We build inspection robots to order for factories, one customer at a time. We need a mobile manipulator: a wheeled robot with an arm that carries a camera along equipment racks, while a remote specialist talks to the staff on site.

1. About 30 a year. Customers change instruments and deck equipment, so a change must not mean new tooling.
2. On the move, at most 1,100 mm long, 800 mm wide and 1,600 mm high. It must turn round in a 1.3 m aisle.
3. At most 220 kg, for the goods lifts.
4. Indoor, dry, static-protected halls at 15 to 35 °C, with ramps up to 1 in 15 and floor edges up to 5 mm. At least 0.9 m/s.
5. The arm carries 7 kg, taken at the face of an ISO 9409-1-50-4-M6 flange. The usual load is a 1.5 kg pan-tilt camera with a 130 x 240 mm base, a 1/4-20 socket and two M4 threads. Its lens must work level at any height from 1.0 to 1.5 m.
6. A 6 h patrol on one charge. Our docks touch the rear with three spring contacts, 73, 86 and 99 mm above the floor (minus, pilot, plus; 48 V, 20 A).
7. The battery is changed with hand tools, the robot standing on its wheels. No routine lift over 25 kg.
8. It carries a 25 inch screen (580 x 345 mm, VESA 100) with its middle 1.1 to 1.4 m up, a speakerphone, a microphone and a 5G gateway.
9. People share the aisles. It must see them on all sides (ISO 3691-4), and an emergency stop must be in reach from either side.
10. Parts and labour under 45,000 euros each.
11. We have lathes, mills, welding, sheet metal work and an assembly shop. Within a day's drive are foundries, moulders, printers, forges, tube benders, platers, painters and board assemblers.

## Design

**Turning in the aisle**

The 1.3 m aisle settles the drive first. I start from a base of 960 x 660 mm with 100 mm corners and an 11 mm bumper. With two driven wheels at mid-length it turns about its own centre, and the farthest bumper corner sweeps a radius of √(380² + 230²) + 111 = 555 mm, so a 1.11 m circle. With the driven wheels at one end, where casters could stand at 304 mm, the far corner would sweep √(684² + 230²) + 111 = 833 mm, a 1.67 m circle. That loses. Mecanum wheels would also turn on the spot, but need four drives, which the cost aim does not favour.

So I have two 200 mm wheels in the middle and four 75 mm swivel casters, 608 by 410 mm apart. Six wheels on a rigid frame fail at a ramp: where the floor bends by 1 in 15, the middle wheels are left 304/30 = 10 mm in the air. Each drive therefore slides on two 16 mm rods, 16 mm down and 12 mm up. Two springs of about 6 N/mm, pressed in by 39 mm, put 470 N on each wheel.

The ramp asks 180 x 9.81/15 = 118 N, and rolling about 35 N more. That is 7.7 N m a wheel; the gear motors are rated at 20. Grip at a friction of 0.4 is 2 x 470 x 0.4 = 376 N. For a 5 mm edge the two front casters carry about 413 N and need 0.58 of it as push, 238 N. A 10 mm sill would need about 380 N, as much as this grip, so I do not count on crossing it. I accept that for factory floors. At 600 degrees a second the wheels give 1.05 m/s.

**Seeing under the cabinet**

Two safety scanners of 275 degrees, at opposite corners, cover all sides. On top of the body they would miss whatever is lower than the deck; outside it they would add length. I put them inside the base and leave a slit of about 22 mm between skirt and cabinet. Levelling mounts set the middle of their windows at 203.5 mm, inside the slit.

The chassis is a 5 mm steel floor plate with folded bulkheads and caster bridges welded on. A welded frame of 30 mm square tube carries the deck, so the cabinet can be 1.5 mm sheet. An earth stud and a conductive strap trailing on the floor carry off static.

**Getting the battery out**

The patrol averages an estimated 270 W, so 6 h takes 1,620 Wh. A 48 V, 40 Ah lithium iron phosphate battery holds 1,920 Wh and weighs 19 kg. It belongs low, between the drives, but there wheels and carriers block a drawer to the side. It goes up instead, through the top plate and an open bay in the electronics shelf, then out through the left doors, once the post between them is unscrewed. With its handles it is 236 mm high, and the doorway 256. All cables but its own come up along the bay's back edge and stay out of its way. It is still an awkward lift inside a cabinet, and 19 kg at arm's length could hurt a back or slip. The battery is therefore two 20 Ah packs, end to end, each with one handle and about 19/2 = 9.5 kg, at the cost of a second protection circuit, a second fuse and more leads. They work in parallel, each behind its own 30 A fuse, and must go in equally charged, so that the fuller one does not rush its charge into the other.

**The arm**

The camera alone could do with fewer axes, but customers' other instruments may have to be held at any angle, so the arm gets six. With links of 360 and 303.5 mm on a shoulder 749 mm up, the level lens reaches 749 + 360 + 303.5 + 113.5 + 40 + 135 = 1,701 mm. At 1.0 m the lowest wrist cap is at 651 mm, above the deck's rim at 624.

A complete bought arm would save design work but take a large part of the cost aim. I build the joints from bought motors, strain wave gears, brakes and encoders, with one layout in two sizes, 90 of each a year. One size for all would be simpler still. But a large joint weighs about 3 kg more than a small one; three of them some 0.66 m out would add 58 N m at the shoulder, which has no such reserve.

The flange reaches 360 + 303.5 + √(113.5² + 107²) = 819 mm from the shoulder axis, where 7 kg makes 56 N m. The axes then stand as follows; the sums with the arm's own weight are estimates, still to be tested.

- J1 turns about an upright axis and holds weight only on a slope: 129/15 = 9 N m, against 140 rated.
- J2 holds 129 N m and J3 63, against 140 rated and 204 peak. The motor gives 2 N m x 101 x 0.7 = 141.
- J4 holds 18 N m and J5 12, against 24 rated.
- J6 has 10 N m if the 7 kg sits 150 mm off its axis, against 24.
- The camera brings its own pan and tilt. Tilted 40 degrees, its 0.44 kg head needs 0.18 N m of 0.3.

The brakes hold 2 x 101 = 202 N m at the large joints and 40 at the small ones. Crossed roller bearings in the gears take the tilting moment. The upper arm sees about 6 MPa at peak torque. At the foot, 204 N m puts 1.1 kN on each of two M8 screws, and the 12 mm aluminium deck rests on cross tubes 235 mm apart on either side of the arm.

Out sideways, 7 kg and the arm pull with about 8 kg m over the caster line; the rest of the robot, 180 less the arm's 22 kg, holds with 158 x 0.18 = 28. The sprung wheels take load off the casters, though, so on a cross slope it will lean a little. How far, with the arm out on 1 in 15, has to be worked out before release.

**Cables**

Power and CAN run through the hollow joints, in tubes of 15 and 10 mm bore. The camera's lead is 14 mm thick and does not fit. It runs outside through the eyes of two straps, with a loop on the deck; it can snag and limits how far the arm may wind up. Joint limits that keep it free have still to be found and set in the arm controller. The CAN ends on a small board in the tool flange.

**What thirty a year allows**

No piece can carry an expensive tool. Walls, skirts, sheet brackets and shelf are laser-cut. Skirts and brackets are folded with an inside radius equal to the thickness; the large corners of the end walls are rolled. The skirt corners slope and curve at once, which folding cannot do; they are printed in PA12. The deck's rim is vacuum formed over one simple shape with leaning flanks. Joint housings and forearm are sand cast in A356, because their rooms widen behind narrower mouths; cores do that, and only the seats are milled. Shafts, flanges and upper arm are turned, with cross holes drilled in jigs. A new instrument or deck unit needs a new hole pattern, not a tool.

**Screen and sound**

A 40 mm post holds the screen's middle at 1,252 mm and a tray for speakerphone and gateway. Pole clamps let both be moved for a customer. The microphone stands on the deck.

**Assembly and service**

The chassis is welded, then takes casters, controllers, scanners, charging contacts and drives. Four M8 x 40 screws draw the top plate down on the springs: with the drives on their lower stops it starts 23 mm high, and the screws still reach their nuts. Frame, shelf, battery, shell and deck follow, then wheels from below, bumper, skirts, post and arm. Skirts unscrew from underneath and lift over the bumper. A selector behind the front left door frees the brakes from the battery's 48 V, so that a stopped robot can be pushed; with a flat battery it needs a charger plugged in first.

**Check against the brief**

The model does not yet have the changes that point 9 calls for before release: it still has the stop buttons at 562 mm, the scanners' plane at 203.5 mm with the skirts to match, and the caster bridges with the corners that reach under the scanners.

1. Thirty a year, changes without tooling: met by the processes above.
2. Length 982 mm over the bumpers, width 714 over the stop buttons, height 1,424 at the screen: met. Turning circle 1.11 m: met.
3. Mass 180 kg, an estimate: met on paper, to be weighed.
4. Speed 1.05 m/s: met. Ramp of 1 in 15: met, with 10 mm needed of 12 and 16. Edge of 5 mm: met by calculation at creep speed, to be tested. Earthing: provided, to be measured. Heat at 35 °C: two 120 mm fans behind the right doors' vents, to be tested.
5. 7 kg: not shown yet, as J2 has only 8 % in hand on an estimated arm weight; to be tested. The arm's pieces must be weighed and the sum redone first; above 140 N m, the arm must get lighter or J2 stronger. Lens from 1.0 to 1.5 m: met. Flange and camera threads: met.
6. 6 h: met on the estimated draw with a new battery, using 84 % of it. Aged to 80 % it holds 1,536 Wh, and misses the 1,620; the packs must be larger, or be replaced before they fall below 85 %. Contacts at 73, 86 and 99 mm: met.
7. Battery change on its wheels: met, with about 9.5 kg a lift against the 25 allowed.
8. Screen middle at 1,252 mm, with room for the sound equipment and gateway: met.
9. Scanners all round and a stop button on each side wall: provided. The buttons are 562 mm up, though, under the 600 that ISO 13850 advises; the walls end at 609, so they need brackets above the deck. Seeing people as the standard asks: not met. The scanners' plane at 203.5 mm passes just over the standard's lying test body, 200 mm across, which only the bumper would meet, and from full speed the robot needs at least 180 x 1.05²/(2 x 376) = 0.26 m to stop. Before release, scanners and skirts must come down until the plane cuts that body well below its top, and the caster bridges must lose the corners that reach under the scanners, with only 122 - 106 = 16 mm between them. How far down has to be worked out around the 200 mm wheels, and the side hatches lose height. Conformity to the standard to be tested after that.
10. Cost: not costed, so the 45,000 euros are open until parts and labour are added up. Two joint sizes, folded sheet, printed corners and sand castings serve it.
11. Shops: yours and those nearby cover the processes above, except that the motor shafts have ground seats and no grinder is listed; one has to be found.

design.py (build123d, millimetres) builds the pieces and their assembly, and ends with product, the parts list, where each made piece names the folder of its shop programs. Its other words: bodies: what moves as one, the first standing still; joins: how the copies of a body hold; joints: a tree, each at 0 in the pose drawn; stops: copies that meet at the end of a range; couples: gears, screws, belts and cables; rolls: how it runs on the floor; springs: their two ends; cables: drawn only; order: each copy with the way it comes from, and how far; show: about six seconds of the product at work; along: threaded on before the wire is fixed; yearly: how many are made in a year; spec: the ratings, loads, sizes and flows of such a product; drives: what moves each axis; tools: tool points with their payload. Part 1 of 5:

FILE: design.py
"""Indoor inspection mobile manipulator: differential base, cabinet, six-axis arm, pan-tilt camera and monitor."""

import math
from collections import defaultdict, namedtuple
from types import SimpleNamespace

from build123d import *


# ---------------------------------------------------------------- sizes: base (the front is at -x)
BASE_L, BASE_W, CORNER_R = 960, 660, 100
FLOOR_Z, FLOOR_T = 49, 5  # top face and thickness of the floor plate
TOP_Z, TOP_T, TOP_L, TOP_W = 270, 6, 944, 660  # top plate
CHASSIS_T, BULKHEAD_X, BULKHEAD_W, BULKHEAD_FLANGE = 5, 220, 510, 48
BRIDGE_Z, BRIDGE_T, BRIDGE_END, BRIDGE_W = 106, 6, 380, 500  # caster bridges
FRAME_BOLT_X, TOP_BOLT_Y = 245, 90
SKIRT_T, SKIRT_H, SKIRT_RISE, SKIRT_LIP, SKIRT_FOOT, SKIRT_SCREW = 2, 121, 21, 36, 55, 46
SIDE_SKIRT_L, END_SKIRT_L, SIDE_SEAM, END_SEAM = 690, 336, 0.5, 10
SIDE_SCREWS_X, END_SCREWS_Y = (-320, -130, 130, 320), (-150, -85, 85, 150)
CORNER_T, CORNER_TAB, SCAN_SILL = 3, 22, 114
INSERT_D, INSERT_L, INSERT_BOSS = 5, 6, (12, 8)  # heat-set M4 inserts of the corners
NOTCH_FOOT, NOTCH_TOP, NOTCH_H = 132, 76, 58
HATCH_L, HATCH_H, HATCH_Z, HATCH_T, HATCH_LAP = 274, 100, 69, 1.5, 16
HATCH_PULL_X, HATCH_PULL_PITCH = 121, 50
POWER_AT, RESET_AT, BASE_STOP_AT, WIFI_AT = (302, 73), (185, 85), (245, 85), (-270, 100)  # along the skirt, and up from its foot
POD_X, POD_L, POD_FLOOR, POD_H, POD_DEPTH, POD_T, POD_STUDS = 220, 144, 110, 58, 26, 3, (158, 36)
LIGHT_L, LIGHT_W, LIGHT_T, LIGHT_X = 600, 32, 4, -25
BUMPER_Z, BUMPER_H, BUMPER_T, BUMPER_LIP = 36, 32, 11, 10
SCANNER_AT, SCANNER_D, SCANNER_Z, SCANNER_H, SCANNER_PITCH = (-412, -262), 96, 110, 104, 40
SCANNER_MOUNT = 12  # levels the scanner, and lifts its window to the middle of the slit under the cabinet
SCANNER_BRACKET_L, SCANNER_BRACKET_W, SCANNER_BRACKET_T = 74, 50, 3
BLOCK_X, BLOCK_L, BLOCK_T, BLOCK_H, BLOCK_PITCH = 475, 124, 20, 60, 100  # charging block and low sensor
STRIP_L, STRIP_W, STRIP_T, STRIP_PITCH, STRIP_Z, STUD_L = 64, 10, 3, 44, (24, 37, 50), 38  # charging strips
M5_NUT, M5_WASHER, WAVE_WASHER, LUG_T, LUG_L = 4, 1, 0.5, 1, 18  # the stack on a terminal stud
WHEEL_D, WHEEL_W, RIM_D, TRACK, AXLE_D, KEY_W, KEYWAY = 200, 50, 170, 480, 20, 6, 12.8
HUB_L, HUB_DISH, HUB_HOLES_D, HUB_HOLES_PCD, WHEEL_PULL = 30, 152, 25, 100, 32
CARRIER_L, CARRIER_H, CARRIER_T, CARRIER_Y = 220, 70, 32, 178
GEARBOX, GEARBOX_L, GEARBOX_PILOT, GEARBOX_PITCH = 68, 78, 50, 54
ROD_X, ROD_D, ROD_TOP_D, BUSH_D, BUSH_L, BUMP = 90, 16, 22, 20, 30, 12
ROD_PLAY, ROD_PILOT_D, ROD_PILOT_L, WIDE_WASHER = 0.1, 12, 4, (24, 8.4, 2)  # the rods' pilots sit in reamed holes of both plates
SPRING_D, SPRING_WIRE, SPRING_COILS, SPRING_FREE = 31, 3.5, 14, 168  # 470 N on each wheel
CASTER_X, CASTER_Y, CASTER_D, CASTER_TRAIL, CASTER_PITCH, CASTER_T, CASTER_WELL = 304, 205, 75, 25, (72, 60), 3.5, 136
BATTERY, CLAMP_X, CLAMP_W, CLAMP_T, CLAMP_FOOT, CLAMP_LIP, CLAMP_PAD, BUFFER = (400, 170, 190), 120, 40, 2, 22, 28, 4, (100, 50)
HANDLE_L, HANDLE_H, HANDLE_D = 120, 40, 12  # the battery is two packs, end to end, shut in between the buffers
CONTROL_X, CONTROLLER_PITCH, SWITCHGEAR_Y, SWITCHGEAR_PITCH, EAR_T = 322, (80, 150), 150, 80, 3.5
STRAP_X, EARTH_AT, BUMPER_LEAD_AT, FLOOR_HOLE = -400, (-400, 30), (-405, 100), 14
JACK_AT, JACK_D, JACK_T = (212, 235), 40, 6  # pads for toe jacks, under the bulkheads

# ---------------------------------------------------------------- sizes: cabinet
CABINET_L, CABINET_W, WALL_T, WALL_Z0, WALL_Z1, SEAM_X = 960, 676, 1.5, 214, 609, 370
RIM_H, RIM_SLOPE, RIM_T, RIM_R, RING_T = 14, 28, 1.9, 9, 2
DECK_L, DECK_W, DECK_R, DECK_T = 828, 500, 40, 12
TUBE, TUBE_WALL, FRAME_X, FRAME_Y, ARM_RAIL_X = 30, 3, 395, 235, -160  # frame
SLEEVE_D, SLEEVE_L, WELD_NUT = 12, 12, (10.5, 14, 6.5)  # M6 weld-in sleeve; DIN 929 M8: hole, across flats, height
DECK_SCREWS_X = (-370, -130, 130, 370)
DOOR_Z, DOOR_W, DOOR_H, DOOR_R, DOOR_GAP = 435, 290, 266, 22, 2
DOOR_FRAME, DOOR_WAY, MULLION_W, MULLION_T, MULLION_PITCH = (650, 304), (588, 256), 30, 4, 286
RIB_X, RIB_Y, RIB_H, RIB_T = (18, 270), 125, 14, 2  # stiffeners behind the doors
VENT_X, VENT_W, VENT_H = (101, 199), 56, 238
MESH_W, MESH_H, MESH_T, MESH_HOLE, MESH_PITCH, MESH_COUNT = 72, 246, 1, 4.5, (6.4, 5.6), (8, 41)
LATCH_X, LATCH_W, LATCH_H, LATCH_PIVOT = 35, 29, 118, -42
CAM_PLAY, CAM_RAMP = 0.4, 2  # the cam clears the coats of paint, and draws in a door that stands ajar
HINGE_X, HINGE_DEPTH, HINGE_Y = 305, 10, 112
TRIM_Z, TRIM_H, SIDE_TRIM_L, END_TRIM_L, TRIM_T, TRIM_LAP = 239, 9, 676, 340, 2, 6
TAPE_T, RIM_BED = 0.5, 0.8  # foam tape lets the plastics grow on the steel
STOP_AT, BUTTON_HOLE = (-349, 562), 22.3  # IEC 60947-5-1 panel hole
WINDOW_Z, WINDOW_H, WINDOW_TOP, WINDOW_FOOT, PANE_T = 502, 39, 320, 290, 3
LENS_X, LENS_D = 123, 24  # the camera at the window's end
GRIP_Z, GRIP_L, GRIP_H = 530, 122, 44
DEPTH_CAMERA, DEPTH_PITCH, BRACKET_T = (30, 165, 36), 100, 2
SHELF_L, SHELF_Y, SHELF_T, SHELF_SCREW_X = 750, (-250, 285), 2, 330
BAY_L, BAY_Y, BAY_R, EDGING_T = 416, 128, 10, 1.5  # the bay through which the battery lifts out to the left; the cables come up along its back
RAIL_L, RAIL_Y, RAIL_PITCH = 540, 185, 520  # EN 60715 top hat rail
FAN, FAN_T, FAN_PITCH, FAN_AT, FAN_Z, FAN_FEET, GUARD_T = 120, 25, 105, (150, 280), 82, 80, 1.6  # behind the right vents
PANEL_AT, PANEL_W, PANEL_H, PANEL_FEET, RELEASE_Z, CHARGE_Z = (-255, -212), 64, 112, 46, 88, 42  # service panel behind the front left door
SHELF_UNITS = {"Arm controller": ((-292, -30), -90, (150, 150)), "Computer": ((292, -60), -90, (170, 150)), "Network switch": ((292, 95), 0, (110, 40))}  # place, turn, screw pitch

# ---------------------------------------------------------------- sizes: arm
ARM_X, ADAPTER_T, FOOT_D, FOOT_PCD, FOOT_FLANGE, FOOT_SEAT, FOOT_PIN_PCD = -268, 8, 158, 132, 28, 12, 140
FOOT_PLUG_Z, FOOT_PLUG_X, FOOT_SCALLOP = 14, 76, 20
PIN_SLOT_W, PIN_SLOT_L, PIN_DEPTH = 6.1, 2, 10  # the second dowel only clocks the foot
SHOULDER_H, UPPER_ARM, FOREARM, TOOL_REACH = 120, 360, 303.5, 107
UPPER_D, UPPER_BORE, UPPER_FLARE = 94, 80, 42
FOREARM_D, FOREARM_WALL, FOREARM_FLARE, FOREARM_BORE, ELBOW_REACH, ELBOW_DOME = 64, 5, 44, 44, 68, 46
FOREARM_ROOT, FOREARM_TAPER, ELBOW_BLEND, BRANCH_BLEND, CORE_BLEND = 84, (20, 100), 16, 3.5, 2.5
UPPER_ANGLE, FOREARM_ANGLE = 8, 140  # from +x toward +z
TOOL_D, TOOL_PCD, TOOL_PILOT, TOOL_PILOT_L, TOOL_WALL, TOOL_PIN_DEPTH = 63, 50, 31.5, 6, 16, 8  # ISO 9409-1-50-4-M6
BAND_T, LEAD_IN, PCB_T, RATIO = 0.8, 0.5, 2, 101
PLAY, SPIGOT_PLAY, PRESS, BOND, RETAINER = 0.04, 0.1, 0.04, 0.06, 0.02  # on the diameter; the last two are gaps for adhesive
BEARING_FIT, SEAL_FIT, RUBBER_FIT = 0.01, 0.2, 0.4  # interference of a k5 seat, of a seal's rubber case and of a cable bush
HUB_FIT, CODE_FIT, HUB_PLAY = 0.03, 0.015, 0.1  # interference of a brake hub and of a code ring; play of a brake disc on its hub
LEAD_HOLE, LEAD_THROAT, LEAD_BUSH_L = 8, 6, 6  # a motor's lead is laid in from the rim, with its plug on
LIGHT_RING_H, TEACH_D, TEACH_STEM = 9, 46, 16
LIGHT_BOSS_D, LIGHT_BOSS_H, LAMP_HOLE, LAMP_HOLE_X = 66, 4, 6, -26.5  # under the light ring
MOUNT_W, MOUNT_T, MOUNT_L, MOUNT_SHELF, MOUNT_WEB, MOUNT_WEB_L, MOUNT_WEB_Z, MOUNT_FILLET = 80, 12, 135, 8, 12, 92, -8, 6.5
CAMERA_X, CAMERA_BASE, CAMERA_PAN_X, CAMERA_PIVOT, CAMERA_LENS_Z, CAMERA_D, CAMERA_L = -116, (130, 240, 37), -12, 70, 135, 74, 135
CAMERA_SCREW_X, CAMERA_SCREW_PITCH = 46, 56  # two screws behind the tripod socket keep the camera from turning


def joint_sizes(**sizes):
    """A joint lies along z, with its output at -z and its branch along +x. Adds the heights of its parts."""
    j = SimpleNamespace(**sizes)
    j.band_seat = j.branch - 2 * BAND_T
    j.bearing_seat = j.bearing[0] + BEARING_FIT
    j.nose = 1 - j.face
    j.spline = j.output_t - j.face
    j.ring = j.spline + j.spline_l
    j.brim = j.ring + j.ring_l
    j.flange = j.brim + j.brim_t
    j.ledge = j.flange + j.flange_t
    j.front_bearing = j.ledge + 2 - j.bearing[2]
    j.stack = j.ledge + 9
    j.stack_end = j.stack + j.stack_l
    j.rear = j.stack_end + 7
    j.rear_bearing = j.rear - 2
    j.brake = j.rear + j.rear_t
    j.reader = j.brake + j.pillar
    j.board = j.reader + PCB_T + j.spacer
    j.top = j.back + j.cap_h
    j.tube_d = j.tube[0] + BEARING_FIT
    j.shaft_tip = j.spline - j.tip_seal[2]
    j.seal_floor = j.shaft_tip - 0.5
    j.tube_start = j.seal_floor - j.tube_seat
    j.tail = j.reader - 1 - j.tail_bearing[2]
    j.hub_head = j.hub_flats - 0.5
    j.motor_code = j.reader - 1 - j.code_l
    j.output_code = j.reader + PCB_T + 1
    j.tube_end = j.output_code + j.code_l + 1
    j.encoder_plug = (j.board_flat - 5, -11)
    return j


# Rated torque is the motor's times 101 times 0.7, or less, and within the gear's limit for mean torque (140 and 27 N m); peak torque is the gear's limit.
LARGE = joint_sizes(
    name="Large", barrel=118, branch=115, reach=75, face=72, back=58, cap_h=23, cap_edge=3, cap_dish=86, cap_pcd=102, cap_screw=25, lid_t=2.5,
    room=108, rim=94, window=22, window_z=33, socket=96, spigot_l=12, screw=4, screws=16, pin=5, pins=(0, 4, 8, 11), outer_screws=12, journal=100, lip_seal=112, lip_l=5, cup=66, output_t=10, web_t=8,
    gear="SHG-25-100-2SO", gear_d=110, race=88, spline_d=85, teeth=63, outer_pcd=102, inner_pcd=77, outer_screw=35, inner_screw=35, spline_l=12, ring_l=18, brim_t=3, flange_t=7,
    stator=76, air_gap=50, rotor_bore=30, stack_l=26, bearing=(25, 37, 7), bearing_name="6805", shoulder=28, shaft_end=24, shaft_bore=19, seal=(32, 4), tip_seal=(22, 28, 4),
    tube=(17, 15), tube_seat=7, tail_bearing=(17, 23, 4), tail_name="6703", hub_d=31, hub_flats=28, hub_l=12,
    rear_d=92, rear_t=7, rear_pcd=84, lead_r=35.5, brake_d=66, brake_l=18, brake_pcd=58, brake_screw=25, pillar_pcd=76, pillar=25, spacer=10, code_d=42, code_l=4,
    board_d=86, board_hole=16, board_flat=34, lane_x=39.5, posts=((2, -25), (15, -13)), post_screw=4, can_plugs=((26, 2), (-11, -12)), brake_plug=(28, -12),
    motor_plug="MR30", motor_mouth=21, motor_lane=15, motor_lead=2.4, wire=3.4, rated=140, peak=204, motor="2 N m 630 W", brake_nm=2,
    grams=dict(outer=380, inner=250, spline=200, flex=90, wave=130, stator=460, rotor=200, brake=290, disc=25))
SMALL = joint_sizes(
    name="Small", barrel=88, branch=85, reach=58, face=55.5, back=43, cap_h=17, cap_edge=1, cap_dish=60, cap_pcd=79, cap_screw=20, lid_t=2,
    room=78, rim=73, window=16, window_z=20, socket=68, spigot_l=10, screw=3, screws=12, pin=4, pins=(0, 3, 6, 8), outer_screws=12, journal=72, lip_seal=82, lip_l=4, cup=42, output_t=8.5, web_t=6,
    gear="SHD-17-100-2SH", gear_d=80, race=62, spline_d=60, teeth=43, outer_pcd=74, inner_pcd=53, outer_screw=25, inner_screw=20, spline_l=6, ring_l=11, brim_t=2, flange_t=6,
    stator=50, air_gap=29, rotor_bore=20, stack_l=13, bearing=(17, 26, 5), bearing_name="6803", shoulder=19.5, shaft_end=16, shaft_bore=13, seal=(23, 3), tip_seal=(15, 21, 3),
    tube=(12, 10), tube_seat=5, tail_bearing=(12, 18, 4), tail_name="6701", hub_d=24, hub_flats=21, hub_l=9,
    rear_d=66, rear_t=6, rear_pcd=57, lead_r=23.5, brake_d=44, brake_l=11, brake_pcd=38, brake_screw=16, pillar_pcd=58, pillar=18, spacer=10, code_d=30, code_l=3,
    board_d=66, board_hole=11, board_flat=25, lane_x=29.5, posts=((0, -19.5), (11, -9)), post_screw=3, can_plugs=((19.5, 1.5), (-8.5, -9)), brake_plug=(20, -9.5),
    motor_plug="Micro-Fit", motor_mouth=16, motor_lane=12.5, motor_lead=1.5, wire=2.6, rated=24, peak=37, motor="0.38 N m 110 W", brake_nm=0.4,
    grams=dict(outer=165, inner=110, spline=60, flex=40, wave=45, stator=110, rotor=35, brake=85, disc=8))
TOOL_BOARD = SimpleNamespace(board_d=58, board_hole=0, board_flat=25, pillar_pcd=48, pillar=8, posts=((0, 13), (0, -13)), post_screw=3, can_plugs=((-12, 0),), socket_plug=17)
PILLAR_ANGLE, REAR_ANGLE, BRAKE_ANGLE, CAP_ANGLE = 60, 30, 90, 0  # where each circle of three screws starts
POST_H, PLUG_H, MOTOR_PLUG_H, LAMP_PLUG, SIGNAL_LEAD = 7, 7, 2.5, -5, 1.4  # where the leads meet the boards
PLUG_PITCH, PLUG_PEG, PLUG_NOSE, PLUG_L, PEG_D = 3, 4.32, 4.6, 7.5, 3  # Micro-Fit 3.0 right-angle header; a plug stands 7.5 out of its mouth
TURN_COUNTER = (15, 6, 5)
SHORT_STUD = 5  # a pillar's stud ends inside the small rear flange, clear of the housing
RADIAL_SCREW, RADIAL_SINK, CAP_SPIGOT, CAP_WALL, CAP_SEAT, CORD = 16, 0.4, 5, 3, 4, 1.5

# ---------------------------------------------------------------- sizes: deck equipment
POST_X, POST_D, POST_WALL, POST_TOP = 300, 40, 2, 1330
POST_FOOT_L, POST_FOOT_W, POST_FOOT_T, POST_FOOT_X, POST_SCREWS, BOSS_D, BOSS_H, BOSS_RING_H = 140, 80, 12, 14, (112, 44), 56, 56, 16
BOSS_RELIEF = 3  # a chamfer in the boss clears the weld between post and foot
COLLAR_D, COLLAR_L, COLLAR_SLIT, COLLAR_EAR, COLLAR_SCREWS, COLLAR_DROP = 54, 56, 2, (39, 18), (32, 26), 92  # pole clamps
MONITOR_AT, MONITOR_TILT, MONITOR, BEZEL, VESA = (224, 0, 1252), 6, (580, 345, 38), 18, 100
TRAY_Z, TRAY_T, TRAY_X, TRAY_Y, STUB_AT, STUB_PCD = 950, 4, (125, 292), (-215, 200), (258, -28), 44
SPEAKER_AT, SPEAKER_D, SPEAKER_H, GATEWAY_AT, GATEWAY, UNDER_PITCH = (218, -150), 200, 46, (205, 95), (120, 130, 84), 60
ANTENNA_X, ANTENNA_Y, WHIP_X, ANTENNA_RAIL, ANTENNA_RAIL_X, ANTENNA_SCREWS_X, ANTENNA_SPARE_X = 280, 190, 192, (180, 22, 8), 240, (162, 318), (216, 240)
GROMMETS, GROMMET_HOLE = ((-48, 0), (218, 0)), 36
PAD_AT, MICROPHONE_AT = (12, -172), (135, 75)

DECK_Z = WALL_Z1 + DECK_T
FRAME_TOP = WALL_Z1 - RING_T
SHELF_Z = TOP_Z + TUBE + SHELF_T
PITCH = {3: 0.5, 4: 0.7, 5: 0.8, 6: 1, 8: 1.25, 20: 1.5}
CLEAR = {3: 3.4, 4: 4.5, 5: 5.5, 6: 6.6, 8: 9}
HEAD = {3: 5.5, 4: 7, 5: 8.5, 6: 10, 8: 13}
CLINCH = {3: (4.2, 6.3, 1.5), 4: (5.4, 7.9, 2)}  # self-clinching nuts: hole, body, height
SINK = 2.24  # ISO 10642 head, in thread diameters

# ---------------------------------------------------------------- modelling helpers
CUT = Mode.SUBTRACT
STANDING = (Align.CENTER, Align.CENTER, Align.MIN)
FLIP, ABOUT = Rot(180, 0, 0), Rot(0, 0, 180)
Holes = namedtuple("Holes", "places d depth tap blind sink seat ream", defaults=(False, False, 0, None, False))  # each place's z points out of its hole
Bent = namedtuple("Bent", "plane points t r")  # the middle line of a bent sheet, its thickness and inside radius


def frame(origin, x, z):
    return Location(Plane(origin, x_dir=x, z_dir=z))


def polar(r, angle):
    return r * math.cos(math.radians(angle)), r * math.sin(math.radians(angle))


def on_circle(pcd, count, z, start=0, down=False):
    return [Pos(*polar(pcd / 2, start + k * 360 / count), z) * (FLIP if down else Pos()) for k in range(count)]


def on_rim(d, count, z):
    """Radial places round a diameter, half a step off the x axis."""
    return [Rot(0, 0, (k + 0.5) * 360 / count) * Pos(d / 2, 0, z) * Rot(0, 90, 0) for k in range(count)]


def on_grid(dx, dy, z, x=0, y=0, down=False):
    return [Pos(x + u, y + v, z) * (FLIP if down else Pos()) for u in sorted({-dx / 2, dx / 2}) for v in sorted({-dy / 2, dy / 2})]


def seen_from(place, places):
    return [place * p for p in places]


def tapped(places, m, depth, blind=False):
    return Holes(places, m, depth, tap=True, blind=blind)


def drill(patterns):
    """Cuts hole patterns from the part in hand. A blind hole ends in the drill's point, three pitches under its thread."""
    for h in patterns:
        mouth = [(h.d / 2, 0.5)]
        if h.sink:
            mouth = [(h.sink / 2 + 0.5, 0.5), (h.d / 2, (h.d - h.sink) / 2)]
        if h.seat:
            mouth = [(h.seat[0] / 2, 0.5), (h.seat[0] / 2, -h.seat[1]), (h.d / 2, -h.seat[1])]
        core, under = (h.d - PITCH[h.d], 3 * PITCH[h.d]) if h.tap else (h.d - 0.2 * h.ream, 1)
        foot = [(core / 2, -h.depth), (core / 2, -h.depth - under), (0, -h.depth - under - 0.3 * core)] if h.blind else [(0, -h.depth)]
        tool = revolve(half_section([(0, 0.5), *mouth, (h.d / 2, -h.depth), *foot]), Axis.Z, mode=Mode.PRIVATE)
        with Locations(*h.places):
            add(tool, mode=CUT)


def outline(points, plane=Plane.XY):
    """A closed sketch through points. A point with a third number is reached by an arc of that radius, to the right if positive."""
    with BuildSketch(plane) as sketch:
        with BuildLine():
            for a, b in zip(points, [*points[1:], points[0]]):
                if math.dist(a[:2], b[:2]) > 1e-6:
                    RadiusArc(a[:2], b[:2], b[2]) if len(b) > 2 else Line(a[:2], b[:2])
        make_face()
    return sketch.sketch


def half_section(points):
    return outline(points, Plane.XZ)


def along_x(profile):
    return outline([(z, r, *(-a for a in arc)) for r, z, *arc in profile])


def broken(points, *corners, size=LEAD_IN):
    """The outline with a chamfer at each corner whose number is given."""
    out = []
    for k, p in enumerate(points):
        near = (points[k - 1], points[(k + 1) % len(points)])
        out += [tuple(p[i] + (q[i] - p[i]) * size / math.dist(p[:2], q[:2]) for i in (0, 1)) for q in near] if k in corners else [p]
    return out


def s_curve(a, b):
    """Two equal arcs from a to b, both ends running along z."""
    dr, dz = b[0] - a[0], b[1] - a[1]
    r = math.copysign((dr * dr + dz * dz) / (4 * abs(dr)), dr * dz)
    return [a, ((a[0] + b[0]) / 2, (a[1] + b[1]) / 2, r), (*b, -r)]


def bent_section(sheet):
    """The section of a bent sheet: flats, and bends of one thickness."""
    points = [Vector(*p) for p in sheet.points]
    ways = [(b - a).normalized() for a, b in zip(points, points[1:])]
    sides = []
    for side in (1, -1):
        off = [Vector(-w.Y, w.X) * (side * sheet.t / 2) for w in ways]
        run = [(points[0] + off[0], None)]
        for k, (u, v) in enumerate(zip(ways, ways[1:])):
            left = math.copysign(1, u.cross(v).Z)
            reach = (sheet.r + sheet.t / 2) * math.tan(math.radians(u.get_angle(v)) / 2)
            run += [(points[k + 1] - u * reach + off[k], None), (points[k + 1] + v * reach + off[k + 1], -left * (sheet.r + sheet.t * (1 - side * left) / 2))]
        sides.append([*run, (points[-1] + off[-1], None)])
    back = sides[1][::-1]
    loop = sides[0] + [(p, -r if r else None) for (p, _), (_, r) in zip(back, [(None, None), *back])]
    return outline([(p.X, p.Y, r) if r else (p.X, p.Y) for p, r in loop], sheet.plane)


def rounded(length, width, r, z=0, x=0, y=0):
    with BuildSketch(Plane.XY.offset(z)) as sketch:
        with Locations((x, y)):
            RectangleRounded(length, width, r)
    return sketch.sketch


def block(x0, x1, y0, y1, z0, z1, mode=Mode.ADD):
    with Locations(((x0 + x1) / 2, (y0 + y1) / 2, (z0 + z1) / 2)):
        Box(abs(x1 - x0), abs(y1 - y0), abs(z1 - z0), mode=mode)


def disc(d, z0, z1, x=0, y=0, mode=Mode.ADD):
    with Locations((x, y, min(z0, z1))):
        Cylinder(d / 2, abs(z1 - z0), align=STANDING, mode=mode)


def rod(d, start, end, mode=Mode.ADD):
    way = Vector(end) - Vector(start)
    with Locations(Plane(start, z_dir=way)):
        Cylinder(d / 2, way.length, align=STANDING, mode=mode)


def blend(builder, r):
    """Rounds the seam where two round bodies cross."""
    fillet([e for e in builder.edges() if e.geom_type not in (GeomType.LINE, GeomType.CIRCLE)], r)


def annulus(outside, bore, z0, z1):
    return [(bore / 2, z0), (outside / 2, z0), (outside / 2, z1), (bore / 2, z1)]


def turned(profile, holes=()):
    """A round piece from its half section (r, z) and its hole patterns."""
    with BuildPart() as piece:
        revolve(half_section(profile), Axis.Z)
        drill(holes)
    return piece.part


def plate(length, width, t, r, holes=()):
    with BuildPart() as piece:
        extrude(rounded(length, width, r), t)
        drill(holes)
    return piece.part


# ---------------------------------------------------------------- pieces: arm joints
def branch_mouth(j):
    return frame((j.reach, 0, 0), (0, 0, 1), (1, 0, 0))


def radial_places(j, mouth, d):
    """The places of a socket's screws and of its four spring pins. The pins are unevenly spaced, so that a link fits in one position only."""
    places = seen_from(mouth, on_rim(d, j.screws, -j.spigot_l / 2))
    return [p for k, p in enumerate(places) if k not in j.pins], [places[k] for k in j.pins]


def socket_holes(j, mouth):
    """Radial holes under the band of a socket; mouth's z points out of it. The pins carry torque and bending, and the screws keep the spigot in."""
    wall, (bolts, pins) = (j.band_seat - j.socket) / 2 + 1, radial_places(j, mouth, j.band_seat)
    return [Holes(bolts, CLEAR[j.screw], wall, sink=SINK * j.screw + 2 * RADIAL_SINK), Holes(pins, j.pin, wall)]


def spigot_holes(j, mouth, bore):
    wall, (bolts, pins) = (j.socket - bore) / 2 + 1, radial_places(j, mouth, j.socket)
    return [tapped(bolts, j.screw, wall), Holes(pins, j.pin, wall)]


def socket_profile(j, z):
    """From the floor of a socket whose mouth looks up at z, over its rim, to the foot of its band seat."""
    floor = z - j.spigot_l - 1
    return broken([(j.socket / 2, floor), (j.socket / 2, z), (j.band_seat / 2, z), (j.band_seat / 2, z - j.spigot_l), (j.branch / 2, z - j.spigot_l)], 1)


def housing_room(j):
    """The cored room behind the motor."""
    step = (j.room - j.rim) / 2
    return [(j.rim / 2, j.rear + 2), (j.room / 2 - CORE_BLEND, j.rear + 2), (j.room / 2, j.rear + 2 + CORE_BLEND, -CORE_BLEND), (j.room / 2, j.back - 10 - step), (j.rim / 2, j.back - 10)]


def housing_bore(j):
    """Seats of the lip seal, the gear, the stator, the rear flange and the cap."""
    return broken([(0, j.nose), (j.barrel / 2 - 1, j.nose), (j.lip_seal / 2, j.nose), (j.lip_seal / 2, j.nose + j.lip_l), (j.gear_d / 2, j.nose + j.lip_l), (j.gear_d / 2, j.ledge), (j.stator / 2, j.ledge),
                   (j.stator / 2, j.rear), (j.rim / 2, j.rear), *housing_room(j), (j.rim / 2, j.back), (j.barrel / 2, j.back), (0, j.back)], 2, 4, 6, 7, 14)[2:-2] + [(0, j.back), (0, j.nose)]


def socket_bore(j, z, way=1):
    """The room of a socket whose mouth lies at z and looks the given way."""
    r, floor = j.socket / 2, z - way * (j.spigot_l + 1)
    return [(0, floor), (r, floor), (r, z - way * LEAD_IN), (r + LEAD_IN, z), (0, z)]


def housing_holes(j):
    return [tapped(on_circle(j.outer_pcd, j.outer_screws, j.ledge, down=True), j.screw, j.outer_screw + j.ring - j.ledge + 1.5, blind=True),
            tapped(on_circle(j.rear_pcd, 3, j.rear, REAR_ANGLE), 3, 8, blind=True),
            tapped(on_circle(j.cap_pcd, 3, j.back, CAP_ANGLE), 3, j.cap_screw + CAP_SEAT - j.cap_h + 1, blind=True),
            *socket_holes(j, branch_mouth(j))]


def housing_skin(j):
    """Branch and barrel with their blend. The barrel is left long."""
    with BuildPart() as skin:
        rod(j.branch, (0, 0, 0), (j.reach - j.spigot_l, 0, 0))
        Cylinder(j.barrel / 2, 2 * j.barrel, rotation=(0, 0, 180))
        blend(skin, BRANCH_BLEND)
    return skin.part


def branch_room(j):
    """The cored room in the branch, with the cables' way into the barrel."""
    with BuildPart() as room:
        rod(j.socket - 5, (0, 0, 0), (2 * j.reach, 0, 0))
        Cylinder(j.barrel / 2, 2 * j.barrel, rotation=(0, 0, 180), mode=CUT)
        blend(room, CORE_BLEND)
        rod(j.window, (j.rim / 2 - 3, 0, j.window_z), (j.reach, 0, j.window_z))
    return room.part


def make_housing(j):
    skin, room = housing_skin(j), branch_room(j)
    with BuildPart() as housing:
        add(skin)
        block(-j.barrel, j.barrel, -j.barrel, j.barrel, j.nose, j.back, Mode.INTERSECT)
        rod(j.band_seat, (j.reach - j.spigot_l, 0, 0), (j.reach, 0, 0))
        add(room, mode=CUT)
        revolve(along_x(socket_bore(j, j.reach)), Axis.X, mode=CUT)
        revolve(half_section(housing_bore(j)), Axis.Z, mode=CUT)
        drill(housing_holes(j))
    return housing.part


def grooved(bore, z):
    """The flank of a spigot for the given bore, with the groove of its O-ring at z."""
    spigot, root = bore / 2 - 0.05, bore / 2 - 0.8 * CORD
    return [(spigot, z - 1), (root, z - 1), (root, z + 1), (spigot, z + 1)]


def cap_profile(j, hole=0, boss=()):
    spigot, inside, lid = j.rim / 2 - 0.05, j.rim / 2 - CAP_WALL, j.top - j.lid_t
    lower = broken([(inside, j.back - CAP_SPIGOT), (spigot, j.back - CAP_SPIGOT), *grooved(j.rim, j.back - CAP_SPIGOT / 2)], 1)
    upper = broken([(j.barrel / 2, j.back), (j.barrel / 2, j.top), *(boss or [(j.cap_dish / 2, j.top)])], 1, size=j.cap_edge)
    return [*lower, (spigot, j.back), *upper, (j.cap_dish / 2, j.top - 0.5), (hole / 2, j.top - 0.5), (hole / 2, lid), (inside, lid)]


def cap_holes(j):
    return [Holes(on_circle(j.cap_pcd, 3, j.top, CAP_ANGLE), CLEAR[3], j.cap_h, seat=(6, CAP_SEAT))]


def make_cap(j):
    return turned(cap_profile(j), cap_holes(j))


def light_cap_profile():
    """A boss round the LED ring carries the O-ring that holds the light ring."""
    flank, top = grooved(LIGHT_BOSS_D - SEAL_FIT, SMALL.top + LIGHT_BOSS_H / 2), SMALL.top + LIGHT_BOSS_H
    return cap_profile(SMALL, TEACH_STEM, broken([(flank[0][0], SMALL.top), *flank, (flank[0][0], top), (SMALL.cap_dish / 2, top)], 5, size=0.3))


def light_cap_holes():
    return [*cap_holes(SMALL), Holes([Pos(LAMP_HOLE_X, 0, SMALL.top - 0.5)], LAMP_HOLE, SMALL.lid_t)]


def make_light_cap():
    return turned(light_cap_profile(), light_cap_holes())


def light_ring_profile():
    """It pulls off by hand, and uncovers the cap's screws."""
    r, bore, hole, z = SMALL.barrel / 2 - SMALL.cap_edge, (LIGHT_BOSS_D - SEAL_FIT) / 2, TEACH_D / 2 + 0.3, SMALL.top
    section = broken([(bore, z), (r, z), (r, z + LIGHT_RING_H), (hole, z + LIGHT_RING_H), (hole, z + LIGHT_BOSS_H + 0.5), (bore, z + LIGHT_BOSS_H + 0.5)], 2, size=4)
    return broken(section, 0)


def make_light_ring():
    return turned(light_ring_profile())


def make_led_ring():
    return turned(annulus(SMALL.cap_dish - 1, TEACH_D + 2, SMALL.top - 0.5, SMALL.top + 2.5))


def make_teach_button():
    z = SMALL.top - 0.5
    return turned(broken([(0, z - 4), (TEACH_STEM / 2 - 0.05, z - 4), (TEACH_STEM / 2 - 0.05, z), (TEACH_D / 2, z), (TEACH_D / 2, z + LIGHT_RING_H + 1), (0, z + LIGHT_RING_H + 1)], 4, size=1))


def front_flange_profile(j):
    pilot, seat, seal, hub = (j.stator - PLAY) / 2, (j.bearing[1] + RETAINER) / 2, j.seal[0] / 2, j.flange - 4
    return broken([(seal, hub), (seal + 3.5, hub), (seal + 3.5, j.flange), (j.gear_d / 2 - 0.2, j.flange), (j.gear_d / 2 - 0.2, j.ledge), (pilot, j.ledge), (pilot, j.stack),
                   (pilot - 1.5, j.stack), (pilot - 1.5, j.ledge + 2), (seat, j.ledge + 2), (seat, j.front_bearing), (seal, j.front_bearing)], 0, 6, 9)


def outer_holes(j, z, depth):
    return [Holes(on_circle(j.outer_pcd, j.outer_screws, z), CLEAR[j.screw], depth)]


def front_flange_holes(j):
    return outer_holes(j, j.ledge, j.flange_t)


def make_front_flange(j):
    return turned(front_flange_profile(j), front_flange_holes(j))


def rear_flange_profile(j):
    pilot, seat, shoulder = (j.stator - PLAY) / 2, (j.bearing[1] + RETAINER) / 2, j.rear_bearing + j.bearing[2] + 0.2
    return broken([(seat, j.rear_bearing), (pilot, j.rear_bearing), (pilot, j.rear), (j.rear_d / 2, j.rear), (j.rear_d / 2, j.brake), (j.seal[0] / 2, j.brake), (j.seal[0] / 2, shoulder), (seat, shoulder)], 0, 1)


def rear_flange_holes(j):
    depth = j.brake - j.rear_bearing
    return [Holes(on_circle(j.rear_pcd, 3, j.brake, REAR_ANGLE), CLEAR[3], j.rear_t), tapped(on_circle(j.brake_pcd, 3, j.brake, BRAKE_ANGLE), 3, depth),
            tapped(on_circle(j.pillar_pcd, 3, j.brake, PILLAR_ANGLE), 3, depth), Holes([Pos(j.lead_r, 0, j.brake)], LEAD_HOLE, depth)]


def make_rear_flange(j):
    with BuildPart() as flange:
        revolve(half_section(rear_flange_profile(j)), Axis.Z)
        block(j.lead_r, j.rear_d, -LEAD_THROAT / 2, LEAD_THROAT / 2, j.rear_bearing, j.brake, CUT)
        drill(rear_flange_holes(j))
    return flange.part


def make_lead_bush():
    return turned(annulus(LEAD_HOLE + RUBBER_FIT, LEAD_HOLE - 1, -LEAD_BUSH_L, 0))


def output_flange_profile(j):
    """Behind the seat of the tip seal, the cable tube is pressed in against a lip."""
    spigot, end, floor, seat, seal = (j.socket - SPIGOT_PLAY) / 2, -j.face - j.spigot_l, j.tube_start - 1, (j.tube_d - PRESS) / 2, j.tip_seal[1] / 2
    return broken([(j.cup / 2, end), (spigot, end), (spigot, -j.face), (j.journal / 2, -j.face), (j.journal / 2, j.spline + 2), (j.spline_d / 2, j.spline + 2), (j.spline_d / 2, j.spline),
                   (seal, j.spline), (seal, j.seal_floor), (seat, j.seal_floor), (seat, j.tube_start), (j.tube[1] / 2, j.tube_start), (j.tube[1] / 2, floor), (j.cup / 2, floor)], 0, 1, 4, 5, 7, 9, 12)


def output_flange_holes(j):
    end = -j.face - j.spigot_l
    return [Holes(on_circle(j.inner_pcd, j.screws, end, down=True), CLEAR[j.screw], j.spline - end, seat=(2 * j.screw, j.spline - j.web_t - end)),
            *spigot_holes(j, Pos(0, 0, -j.face), j.cup)]


def make_output_flange(j):
    return turned(output_flange_profile(j), output_flange_holes(j))


def shaft_steps(j):
    """Diameter and upper end of each step: tip seal, wave generator, seal and bearing, collar, rotor, bearing, brake hub."""
    return [(j.tip_seal[0], j.spline + 1), (j.shaft_end, j.ring + 3), (j.bearing_seat, j.front_bearing + j.bearing[2]), (j.shoulder, j.stack - 3), (j.rotor_bore + 3, j.stack),
            (j.rotor_bore - BOND, j.stack_end), (j.shoulder, j.rear_bearing), (j.bearing_seat, j.brake + 1), (j.shaft_end, j.tail - 1)]


def shaft_seats(j):
    """The diameters that are ground."""
    return j.tip_seal[0], j.shaft_end, j.bearing_seat


def shaft_profile(j, stock=0):
    z, points = j.shaft_tip, []
    for d, end in shaft_steps(j):
        r = d / 2 + stock * (d in shaft_seats(j))
        points, z = [*points, (r, z), (r, end)], end
    return broken([(j.shaft_bore / 2, j.shaft_tip), *points, (j.shaft_bore / 2, z)], 1, 3, 5, 16, 18, size=0.3)


def make_motor_shaft(j):
    return turned(shaft_profile(j))


def make_cable_tube(j):
    return turned(annulus(j.tube_d, j.tube[1], j.tube_start, j.tube_end))


def brake_hub_profile(j, stock=0):
    """It is pressed on the shaft's end. Its head carries the motor's code ring, and holds the bearing of the cable tube."""
    bore, land, seat, head = (j.shaft_end - HUB_FIT) / 2, j.tube[0] / 2 + 1.5, (j.tail_bearing[1] + RETAINER) / 2, j.hub_head / 2 + stock
    start, end = j.tail - 1 - j.hub_l, j.reader - 1
    return broken([(bore, start), (j.hub_d / 2, start), (j.hub_d / 2, j.motor_code), (head, j.motor_code), (head, end), (seat, end), (seat, j.tail), (land, j.tail), (land, j.tail - 1), (bore, j.tail - 1)],
                  0, 4, 5, size=0.3)


def make_brake_hub(j):
    with BuildPart() as hub:
        revolve(half_section(brake_hub_profile(j)), Axis.Z)
        block(-j.hub_flats / 2, j.hub_flats / 2, -j.hub_flats / 2, j.hub_flats / 2, j.rear, j.reader, Mode.INTERSECT)
    return hub.part


def band_sizes(j):
    """Inside diameter, thickness, lower and upper edge, and the angle that it spans."""
    return j.band_seat + 0.1, BAND_T, 0.2 - j.spigot_l, 0, 359


def make_band(j):
    """Trim strip, rolled and left open, so that it springs over the socket."""
    bore, t, z0, z1, angle = band_sizes(j)
    with BuildPart() as band:
        revolve(half_section(annulus(bore + 2 * t, bore, z0, z1)), Axis.Z, angle)
    return band.part


def race_profile(j, play):
    middle, roller = (j.ring + j.brim) / 2, j.screw - 1
    return [(j.race / 2 + play, middle - roller), (j.race / 2 + roller + play, middle), (j.race / 2 + play, middle + roller)]


def make_output_bearing_outer(j):
    race = [(j.race / 2 + 0.05, j.ring), *race_profile(j, 0.05), (j.race / 2 + 0.05, j.brim)]
    return turned([*race, ((j.gear_d - PLAY) / 2, j.brim), ((j.gear_d - PLAY) / 2, j.ring)], outer_holes(j, j.brim, j.ring_l))


def inner_ring_holes(j):
    return [tapped(on_circle(j.inner_pcd, j.screws, j.ring, down=True), j.screw, j.ring_l - 1)]


def make_output_bearing_inner(j):
    return turned([(j.race / 2, j.ring), *race_profile(j, 0), (j.race / 2, j.brim - 1), (j.teeth / 2 + 1, j.brim - 1), (j.teeth / 2 + 1, j.ring)], inner_ring_holes(j))


def make_circular_spline(j):
    return turned(annulus(j.spline_d - PLAY, j.teeth, j.spline, j.ring), [Holes(on_circle(j.inner_pcd, j.screws, j.ring), CLEAR[j.screw], j.spline_l)])


def make_flexspline(j):
    r, rim = j.teeth / 2 - 0.2, (j.gear_d - PLAY) / 2
    return turned([(r - 0.6, j.spline + 1), (r, j.spline + 1), (r, j.flange - 1), (j.race / 2 + 1, j.flange - 1), (j.race / 2 + 1, j.brim), (rim, j.brim), (rim, j.flange),
                   (j.race / 2 + 1, j.flange), (j.race / 2 + 1, j.flange - 0.4), (r - 0.6, j.flange - 0.4)], outer_holes(j, j.flange, j.brim_t))


def make_wave_generator(j):
    bore, r = (j.shaft_end - PRESS) / 2, j.teeth / 2 - 0.9
    return turned([(bore, j.spline + 1), (r, j.spline + 1), (r, j.ring - 1), (bore + 4, j.ring - 1), (bore + 4, j.ring + 3), (bore, j.ring + 3)])


def make_stator(j):
    iron, gap = (j.stator - BOND) / 2, j.air_gap / 2
    return turned([(gap, j.stack), (gap + 1, j.stack), (gap + 2, j.stack - 4), (iron - 3, j.stack - 4), (iron - 2, j.stack), (iron, j.stack), (iron, j.stack_end),
                   (iron - 2, j.stack_end), (iron - 3, j.stack_end + 4), (gap + 2, j.stack_end + 4), (gap + 1, j.stack_end), (gap, j.stack_end)])


def make_rotor(j):
    return turned(annulus(j.air_gap - 1, j.rotor_bore, j.stack, j.stack_end))


def make_bearing_inner(bore, outside, width):
    return turned(annulus(bore + 0.32 * (outside - bore), bore, 0, width))


def make_bearing_outer(bore, outside, width):
    return turned(annulus(outside, bore + 0.32 * (outside - bore) + 0.1, 0, width))


def seal_profile(outside, shaft, z, width):
    """A case with a lip that presses on the shaft."""
    r, lip = (outside + SEAL_FIT) / 2, shaft / 2 - 0.15
    return [(r, z), (r, z + width), (r - 1, z + width), (r - 1, z + 1), (lip + 1.4, z + 1), (lip + 0.8, z + width - 0.5), (lip, z + width - 1), (lip + 0.7, z)]


def make_shaft_seal(j):
    """Its lip and open side face the gear, and keep the grease from motor and brake."""
    outside, width = j.seal
    back = j.flange - 3.5 + width
    return turned([(r, back - z) for r, z in seal_profile(outside, j.bearing[0], 0, width)])


def make_lip_seal(j):
    return turned(seal_profile(j.lip_seal, j.journal, j.nose, j.lip_l))


def make_tip_seal(j):
    """Keeps the gear's grease out of the hollow shaft."""
    shaft, outside, width = j.tip_seal
    return turned(seal_profile(outside, shaft, j.seal_floor, width))


def make_o_ring(outside):
    with BuildPart() as ring:
        Torus((outside - CORD) / 2, CORD / 2)
    return ring.part


def make_brake(j):
    bore, slot, end = j.hub_d / 2 + 0.5, j.brake_pcd / 2 - 2.6, j.brake + j.brake_l
    return turned([(bore, j.brake), (j.brake_d / 2, j.brake), (j.brake_d / 2, end), (bore, end), (bore, end - 1.5), (slot, end - 1.5), (slot, end - 3.9), (bore, end - 3.9)],
                  [Holes(on_circle(j.brake_pcd, 3, end, BRAKE_ANGLE), CLEAR[3], j.brake_l)])


def make_brake_disc(j):
    """It floats on the flats of the hub."""
    with BuildPart() as lining:
        with BuildSketch(Plane.XY.offset(j.brake + j.brake_l - 3.7)):
            Circle((j.hub_d + HUB_PLAY) / 2)
            Rectangle(j.hub_flats + HUB_PLAY, j.hub_flats + HUB_PLAY, mode=Mode.INTERSECT)
            hole = face()
            Circle(j.brake_pcd / 2 - 3)
            add(hole, mode=CUT)
        extrude(amount=2)
    return lining.part


def make_motor_encoder_ring(j):
    return turned(annulus(j.code_d, j.hub_head - CODE_FIT, j.motor_code, j.reader - 1))


def puller_holes(j):
    return [tapped(on_circle((j.code_d + j.tube[0]) / 2 + 2, 2, j.output_code + j.code_l), 3, j.code_l)]


def make_output_encoder_ring(j):
    """Its lip meets the end of the tube, and sets the reading gap."""
    bore, hub, top = (j.tube_d - CODE_FIT) / 2, j.tube[0] / 2 + 2, j.output_code + j.code_l
    return turned([(bore, j.output_code), (j.code_d / 2, j.output_code), (j.code_d / 2, top), (hub, top), (hub, j.tube_end + 1), (j.tube[1] / 2, j.tube_end + 1), (j.tube[1] / 2, j.tube_end), (bore, j.tube_end)],
                  puller_holes(j))


def round_board(j, hole, pegs=()):
    """A disc with a flat for the cables, on three pillars."""
    with BuildPart() as board:
        with BuildSketch():
            Circle(j.board_d / 2)
            if hole:
                Circle(hole / 2, mode=CUT)
            with Locations((j.board_flat, 0)):
                Rectangle(j.board_d, j.board_d, align=(Align.MIN, Align.CENTER), mode=CUT)
            with PolarLocations(j.pillar_pcd / 2, 3, PILLAR_ANGLE):
                Circle(1.6, mode=CUT)
            for peg in pegs:
                with Locations(peg):
                    Circle(PEG_D / 2, mode=CUT)
        extrude(amount=PCB_T)
    return board.part


def make_encoder_reader(j):
    """A Wiegand coil beside the output's ring counts whole turns, also while the power is off."""
    board = round_board(j, j.tube[0] + 3)
    with BuildPart() as reader:
        add(board)
        with Locations((0, j.code_d / 2 + 1 + TURN_COUNTER[1] / 2, PCB_T)):
            Box(*TURN_COUNTER, align=STANDING)
    return reader.part


def plug_pegs(j):
    """The hole that locates the Micro-Fit header of a small motor."""
    return [(j.motor_mouth - PLUG_NOSE, j.motor_lane)] if j.motor_plug == "Micro-Fit" else []


def make_driver_board(j):
    return round_board(j, j.board_hole, plug_pegs(j))


def make_tool_board():
    return round_board(TOOL_BOARD, TOOL_BOARD.board_hole)


def make_pillar(length, stud=6):
    with BuildPart() as pillar:
        with BuildSketch():
            RegularPolygon(2.75, 6, major_radius=False)
        extrude(amount=length)
        disc(3, -stud, 0)
        disc(3, length - 6, length, mode=CUT)
    return pillar.part


# ---------------------------------------------------------------- pieces: foot, links and tool
FOOT_H = SHOULDER_H - LARGE.face
FOOT_PLUG = frame((FOOT_PLUG_X, 0, FOOT_PLUG_Z), (0, 1, 0), (1, 0, 0))
UPPER_L = UPPER_ARM - 2 * LARGE.reach
ELBOW_MOUTH = Pos(0, 0, -ELBOW_REACH) * FLIP
BEHIND_ELBOW = Plane.XZ.rotated((0, 0, 180))
FOREARM_END = FOREARM - SMALL.reach
WRIST_MOUTH = frame((FOREARM_END, 0, 0), (0, 0, 1), (-1, 0, 0))
TOOL_L = TOOL_REACH - SMALL.face
TOOL_PLUG = frame((0, SMALL.branch / 2 - 2, TOOL_L / 2 + 2), (1, 0, 0), (0, 1, 0))
TOOL_FLOOR = Pos(0, 0, TOOL_WALL) * Rot(0, 0, 90)  # its x points at the tool socket


def foot_profile():
    bore = LARGE.socket / 2 - 3
    return [(bore, 0), (bore, FOOT_H - LARGE.spigot_l - 1), *socket_profile(LARGE, FOOT_H), (LARGE.branch / 2, FOOT_FLANGE + 4), (FOOT_D / 2 - 3, FOOT_FLANGE), (FOOT_D / 2, FOOT_FLANGE - 3), (FOOT_D / 2, 0)]


def foot_holes():
    return [Holes(on_circle(FOOT_PCD, 4, FOOT_SEAT, 45), CLEAR[8], FOOT_SEAT), Holes(on_circle(FOOT_PIN_PCD, 1, 0, 90, down=True), 6, PIN_DEPTH, blind=True, ream=True),
            tapped([FOOT_PLUG], 20, FOOT_PLUG_X - LARGE.socket / 2 + 5), *socket_holes(LARGE, Pos(0, 0, FOOT_H))]


def make_foot():
    with BuildPart() as foot:
        revolve(half_section(foot_profile()), Axis.Z)
        with BuildSketch(Plane.XY.offset(FOOT_SEAT)):
            with PolarLocations(FOOT_PCD / 2 + FOOT_SCALLOP / 2 + 2, 4, 45):
                SlotCenterToCenter(FOOT_SCALLOP, FOOT_SCALLOP)
        extrude(amount=FOOT_H, mode=CUT)
        with BuildSketch():
            with Locations((0, -FOOT_PIN_PCD / 2)):
                SlotCenterToCenter(PIN_SLOT_L, PIN_SLOT_W, rotation=90)
        extrude(amount=PIN_DEPTH, mode=CUT)
        block(FOOT_PLUG_X, FOOT_D, -FOOT_D / 2, FOOT_D / 2, 0, FOOT_H, CUT)
        drill(foot_holes())
    return foot.part


def adapter_holes():
    return [Holes(on_circle(FOOT_PCD, 4, ADAPTER_T, 45), CLEAR[8], ADAPTER_T), Holes(on_circle(FOOT_PIN_PCD, 2, ADAPTER_T, 90), CLEAR[6], ADAPTER_T)]


def make_adapter_plate():
    return turned(annulus(FOOT_D + 2, LARGE.cup, 0, ADAPTER_T), adapter_holes())


def make_base_connector():
    return turned([(0, -14), (10, -14), (10, 0), (13.5, 0), (13.5, 5), (11.5, 5), (11.5, 14), (13.5, 14), (13.5, 34), (12, 34), (12, 66), (9, 70), (9, 82), (0, 82)])


def upper_arm_profile():
    spigot, rim, waist = (LARGE.socket - SPIGOT_PLAY) / 2, LARGE.branch / 2, UPPER_D / 2
    lower = broken([(UPPER_BORE / 2, -LARGE.spigot_l), (spigot, -LARGE.spigot_l), (spigot, 0), (rim, 0)], 1)
    flares = s_curve((rim, 4), (waist, UPPER_FLARE)) + s_curve((waist, UPPER_L - UPPER_FLARE), (rim, UPPER_L - 4))
    return [*lower, *flares, *((r, UPPER_L - z) for r, z in lower[::-1])]


def upper_arm_holes():
    return [h for mouth in (Pos(), Pos(0, 0, UPPER_L) * FLIP) for h in spigot_holes(LARGE, mouth, UPPER_BORE)]


def make_upper_arm():
    return turned(upper_arm_profile(), upper_arm_holes())

def elbow_profile(wall, start):
    """The elbow's barrel and dome, or with a wall the room in it."""
    r, top, edge = LARGE.branch / 2 - wall, ELBOW_DOME - wall, 44 - wall
    return [(0, start), (r, start), (r, top - edge), (r - edge, top, -edge), (0, top)]


def forearm_skin():
    """The elbow's dome, blended into a tube that tapers from its root and flares again at the wrist."""
    r, root, (start, stop), flare = FOREARM_D / 2, FOREARM_ROOT / 2, FOREARM_TAPER, FOREARM_END - FOREARM_FLARE
    taper = ((stop - start) ** 2 + (root - r) ** 2) / (2 * (root - r))
    with BuildPart() as skin:
        revolve(outline(elbow_profile(0, LARGE.spigot_l - ELBOW_REACH), BEHIND_ELBOW), Axis.Z)
        revolve(along_x([(0, start), (root, start), (r, stop, taper), *s_curve((r, flare), (SMALL.branch / 2, FOREARM_END - 4)), (SMALL.branch / 2, FOREARM_END), (0, FOREARM_END)]), Axis.X)
        blend(skin, ELBOW_BLEND)
    return skin.part


def forearm_room():
    """The cored room, which runs on past both mouths."""
    neck, floor, core, end = LARGE.socket / 2 - 2.5, LARGE.spigot_l + 4 - ELBOW_REACH, FOREARM_D / 2 - FOREARM_WALL, FOREARM_END
    with BuildPart() as room:
        revolve(outline([(0, -ELBOW_REACH - 50), (neck, -ELBOW_REACH - 50), (neck, floor), *elbow_profile(FOREARM_WALL, floor + 14)[1:]], BEHIND_ELBOW), Axis.Z)
        revolve(along_x([(0, 0), (core, 0), (core, end - 24), (FOREARM_BORE / 2, end - 8), (FOREARM_BORE / 2, end + 50), (0, end + 50)]), Axis.X)
        blend(room, CORE_BLEND)
    return room.part


def forearm_holes():
    return [*socket_holes(LARGE, ELBOW_MOUTH), *spigot_holes(SMALL, WRIST_MOUTH, FOREARM_BORE)]


def make_forearm():
    skin, room = forearm_skin(), forearm_room()
    with BuildPart() as forearm:
        add(skin)
        disc(LARGE.band_seat, -ELBOW_REACH, LARGE.spigot_l - ELBOW_REACH)
        rod(SMALL.socket - SPIGOT_PLAY, (FOREARM_END, 0, 0), (FOREARM_END + SMALL.spigot_l, 0, 0))
        chamfer(forearm.edges().group_by(Axis.X)[-1], LEAD_IN)
        add(room, mode=CUT)
        revolve(half_section(socket_bore(LARGE, -ELBOW_REACH, -1)), Axis.Z, mode=CUT)
        drill(forearm_holes())
    return forearm.part


def tool_flange_profile():
    """The tool face lies at z = 0."""
    room = SMALL.socket / 2 - 2
    return [(room, TOOL_WALL), (room, TOOL_L - SMALL.spigot_l - 1), *socket_profile(SMALL, TOOL_L), (SMALL.branch / 2, 7), (SMALL.branch / 2 - 3, 4), (TOOL_D / 2, 4),
            *broken([(TOOL_D / 2, 4), (TOOL_D / 2, 0), (TOOL_PILOT / 2, 0), (TOOL_PILOT / 2, TOOL_PILOT_L)], 1, 2)[1:], (0, TOOL_PILOT_L), (0, TOOL_WALL)]


def tool_flange_holes():
    return [tapped(on_circle(TOOL_PCD, 4, 0, 45, down=True), 6, 10, blind=True), Holes(on_circle(TOOL_PCD, 1, 0, 90, down=True), 6, TOOL_PIN_DEPTH, blind=True, ream=True),
            tapped(seen_from(TOOL_FLOOR, on_circle(TOOL_BOARD.pillar_pcd, 3, 0, PILLAR_ANGLE)), 3, 6.5, blind=True), tapped([TOOL_PLUG * Pos(0, 0, 2)], 8, 12), *socket_holes(SMALL, Pos(0, 0, TOOL_L))]


def make_tool_flange():
    return turned(tool_flange_profile(), tool_flange_holes())


def make_tool_socket():
    return turned([(0, -9), (4, -9), (4, 2), (5.5, 2), (5.5, 5), (3, 5), (3, 1), (0, 1)])


MOUNT_FACE = frame((0, 0, 0), (0, 1, 0), (1, 0, 0))


def mount_web():
    r = MOUNT_W / 2
    return [(-MOUNT_T, MOUNT_WEB_Z), (-MOUNT_WEB_L, r - MOUNT_SHELF)]


def mount_holes():
    return [Holes(seen_from(MOUNT_FACE, on_circle(TOOL_PCD, 4, 0, 45)), CLEAR[6], MOUNT_T), Holes(seen_from(MOUNT_FACE, on_circle(TOOL_PCD, 1, 0, 90)), 6.2, 5, blind=True),
            Holes([Pos(CAMERA_X, 0, MOUNT_W / 2)], 6.6, MOUNT_SHELF), Holes(on_grid(0, CAMERA_SCREW_PITCH, MOUNT_W / 2, CAMERA_X + CAMERA_SCREW_X), CLEAR[4], MOUNT_SHELF)]


def make_camera_bracket():
    r, under = MOUNT_W / 2, MOUNT_W / 2 - MOUNT_SHELF
    with BuildPart() as bracket:
        extrude(outline([(0, -r), (0, r), (-MOUNT_L, r), (-MOUNT_L, under), (-MOUNT_T - MOUNT_FILLET, under), (-MOUNT_T, under - MOUNT_FILLET, MOUNT_FILLET), (-MOUNT_T, -r)], Plane.XZ), r, both=True)
        with BuildSketch(Plane.XZ):
            Polygon((-MOUNT_T + 1, -r), (-MOUNT_T + 1, under + 1), (-MOUNT_L, under + 1), (-MOUNT_L, under), *mount_web()[::-1], (-MOUNT_T, -r), align=None)
            fillet([v for v in vertices() if any(math.dist((v.X, v.Y), p) < 0.01 for p in mount_web())], MOUNT_FILLET)
        extrude(amount=MOUNT_WEB / 2, both=True)
        extrude(outline([(-r, 0), (0, -r, -r), (r, 0, -r), (r + 1, 0), (r + 1, -r - 1), (-r - 1, -r - 1), (-r - 1, 0)], Plane.YZ), MOUNT_T + 2, both=True, mode=CUT)
        rod(TOOL_PILOT - PLAY, (0, 0, 0), (TOOL_PILOT_L - 2, 0, 0))
        chamfer(bracket.edges().group_by(Axis.X)[-1], LEAD_IN)
        drill(mount_holes())
    return bracket.part


def make_tripod_screw():
    return turned([(0, -15), (3.175, -15), (3.175, 0), (6, 0), (6, 3), (5, 4), (0, 4)])


def camera_holes():
    return [tapped(on_grid(0, CAMERA_SCREW_PITCH, 0, CAMERA_SCREW_X, down=True), 4, 9)]


def make_camera_base():
    depth, width, height = CAMERA_BASE
    with BuildPart() as base:
        loft([rounded(depth - 22, width - 24, 10, 0, 9), rounded(depth, width, 10, height - 4)])
        disc(6.35, 0, 9, mode=CUT)  # 1/4-20 tripod socket
        disc(40, height - 14, height, CAMERA_PAN_X, mode=CUT)
        for y in (-70, -40, -10, 20, 50):  # video, network and supply sockets
            block(depth / 2 - 8, depth / 2, y - 8, y + 8, 12, 25, CUT)
        drill(camera_holes())
    return base.part


def make_camera_top():
    depth, width, height = CAMERA_BASE
    with BuildPart() as top:
        extrude(rounded(depth, width, 10, height - 4), 4)
        disc(40, 0, height, CAMERA_PAN_X, mode=CUT)
    return top.part


def make_camera_yoke():
    height = CAMERA_BASE[2]
    with BuildPart() as yoke:
        revolve(half_section([(0, height - 13.8), (19.9, height - 13.8), (19.9, height + 0.3), (54, height + 0.3), (53, height + 5), (31, 82), (0, 96, -42)]), Axis.Z)
        block(-10.3, 10.3, -50, 50, CAMERA_PIVOT - 14, 100, CUT)
        rod(8, (-11, 0, CAMERA_PIVOT), (11, 0, CAMERA_PIVOT))
    return yoke.part


def make_camera_head():
    with BuildPart() as head:
        rod(CAMERA_D, (0, 8 - CAMERA_L / 2, CAMERA_LENS_Z), (0, CAMERA_L / 2 - 6, CAMERA_LENS_Z))
        rod(24, (-10, 0, CAMERA_PIVOT), (10, 0, CAMERA_PIVOT))
        block(-10, 10, -12, 12, CAMERA_PIVOT, CAMERA_LENS_Z)
        rod(8.1, (-11, 0, CAMERA_PIVOT), (11, 0, CAMERA_PIVOT), CUT)
    return head.part


def make_camera_back():
    return turned([(0, 0), (CAMERA_D / 2, 0), (CAMERA_D / 2, 5), (CAMERA_D / 2 - 3, 8, -3), (0, 8)])


def make_camera_lens():
    return turned([(0, 0), (CAMERA_D / 2, 0), (CAMERA_D / 2, 6), (CAMERA_D / 2 - 5, 6), (22, 1.5), (0, 4, -98)])


# ---------------------------------------------------------------- pieces: chassis and drives
AXLE = frame((0, -CARRIER_Y, WHEEL_D / 2), (1, 0, 0), (0, -1, 0))  # of the left wheel; z points outward
WHEEL_IN = TRACK / 2 - WHEEL_W / 2 - CARRIER_Y
ROD_Y = CARRIER_Y + CARRIER_T / 2
ROD_L = TOP_Z - TOP_T - FLOOR_Z
CARRIER_TOP = (WHEEL_D + CARRIER_H) / 2
SIDE_SKIRT = Pos(0, -BASE_W / 2, FLOOR_Z)
END_SKIRT = Pos(-BASE_L / 2, 0, FLOOR_Z) * Rot(0, 0, -90)
SKIRT_FACE = frame((0, 0, 0), (1, 0, 0), (0, -1, 0))
CORNER_X, CORNER_Y = BASE_L / 2 - CORNER_R, BASE_W / 2 - CORNER_R
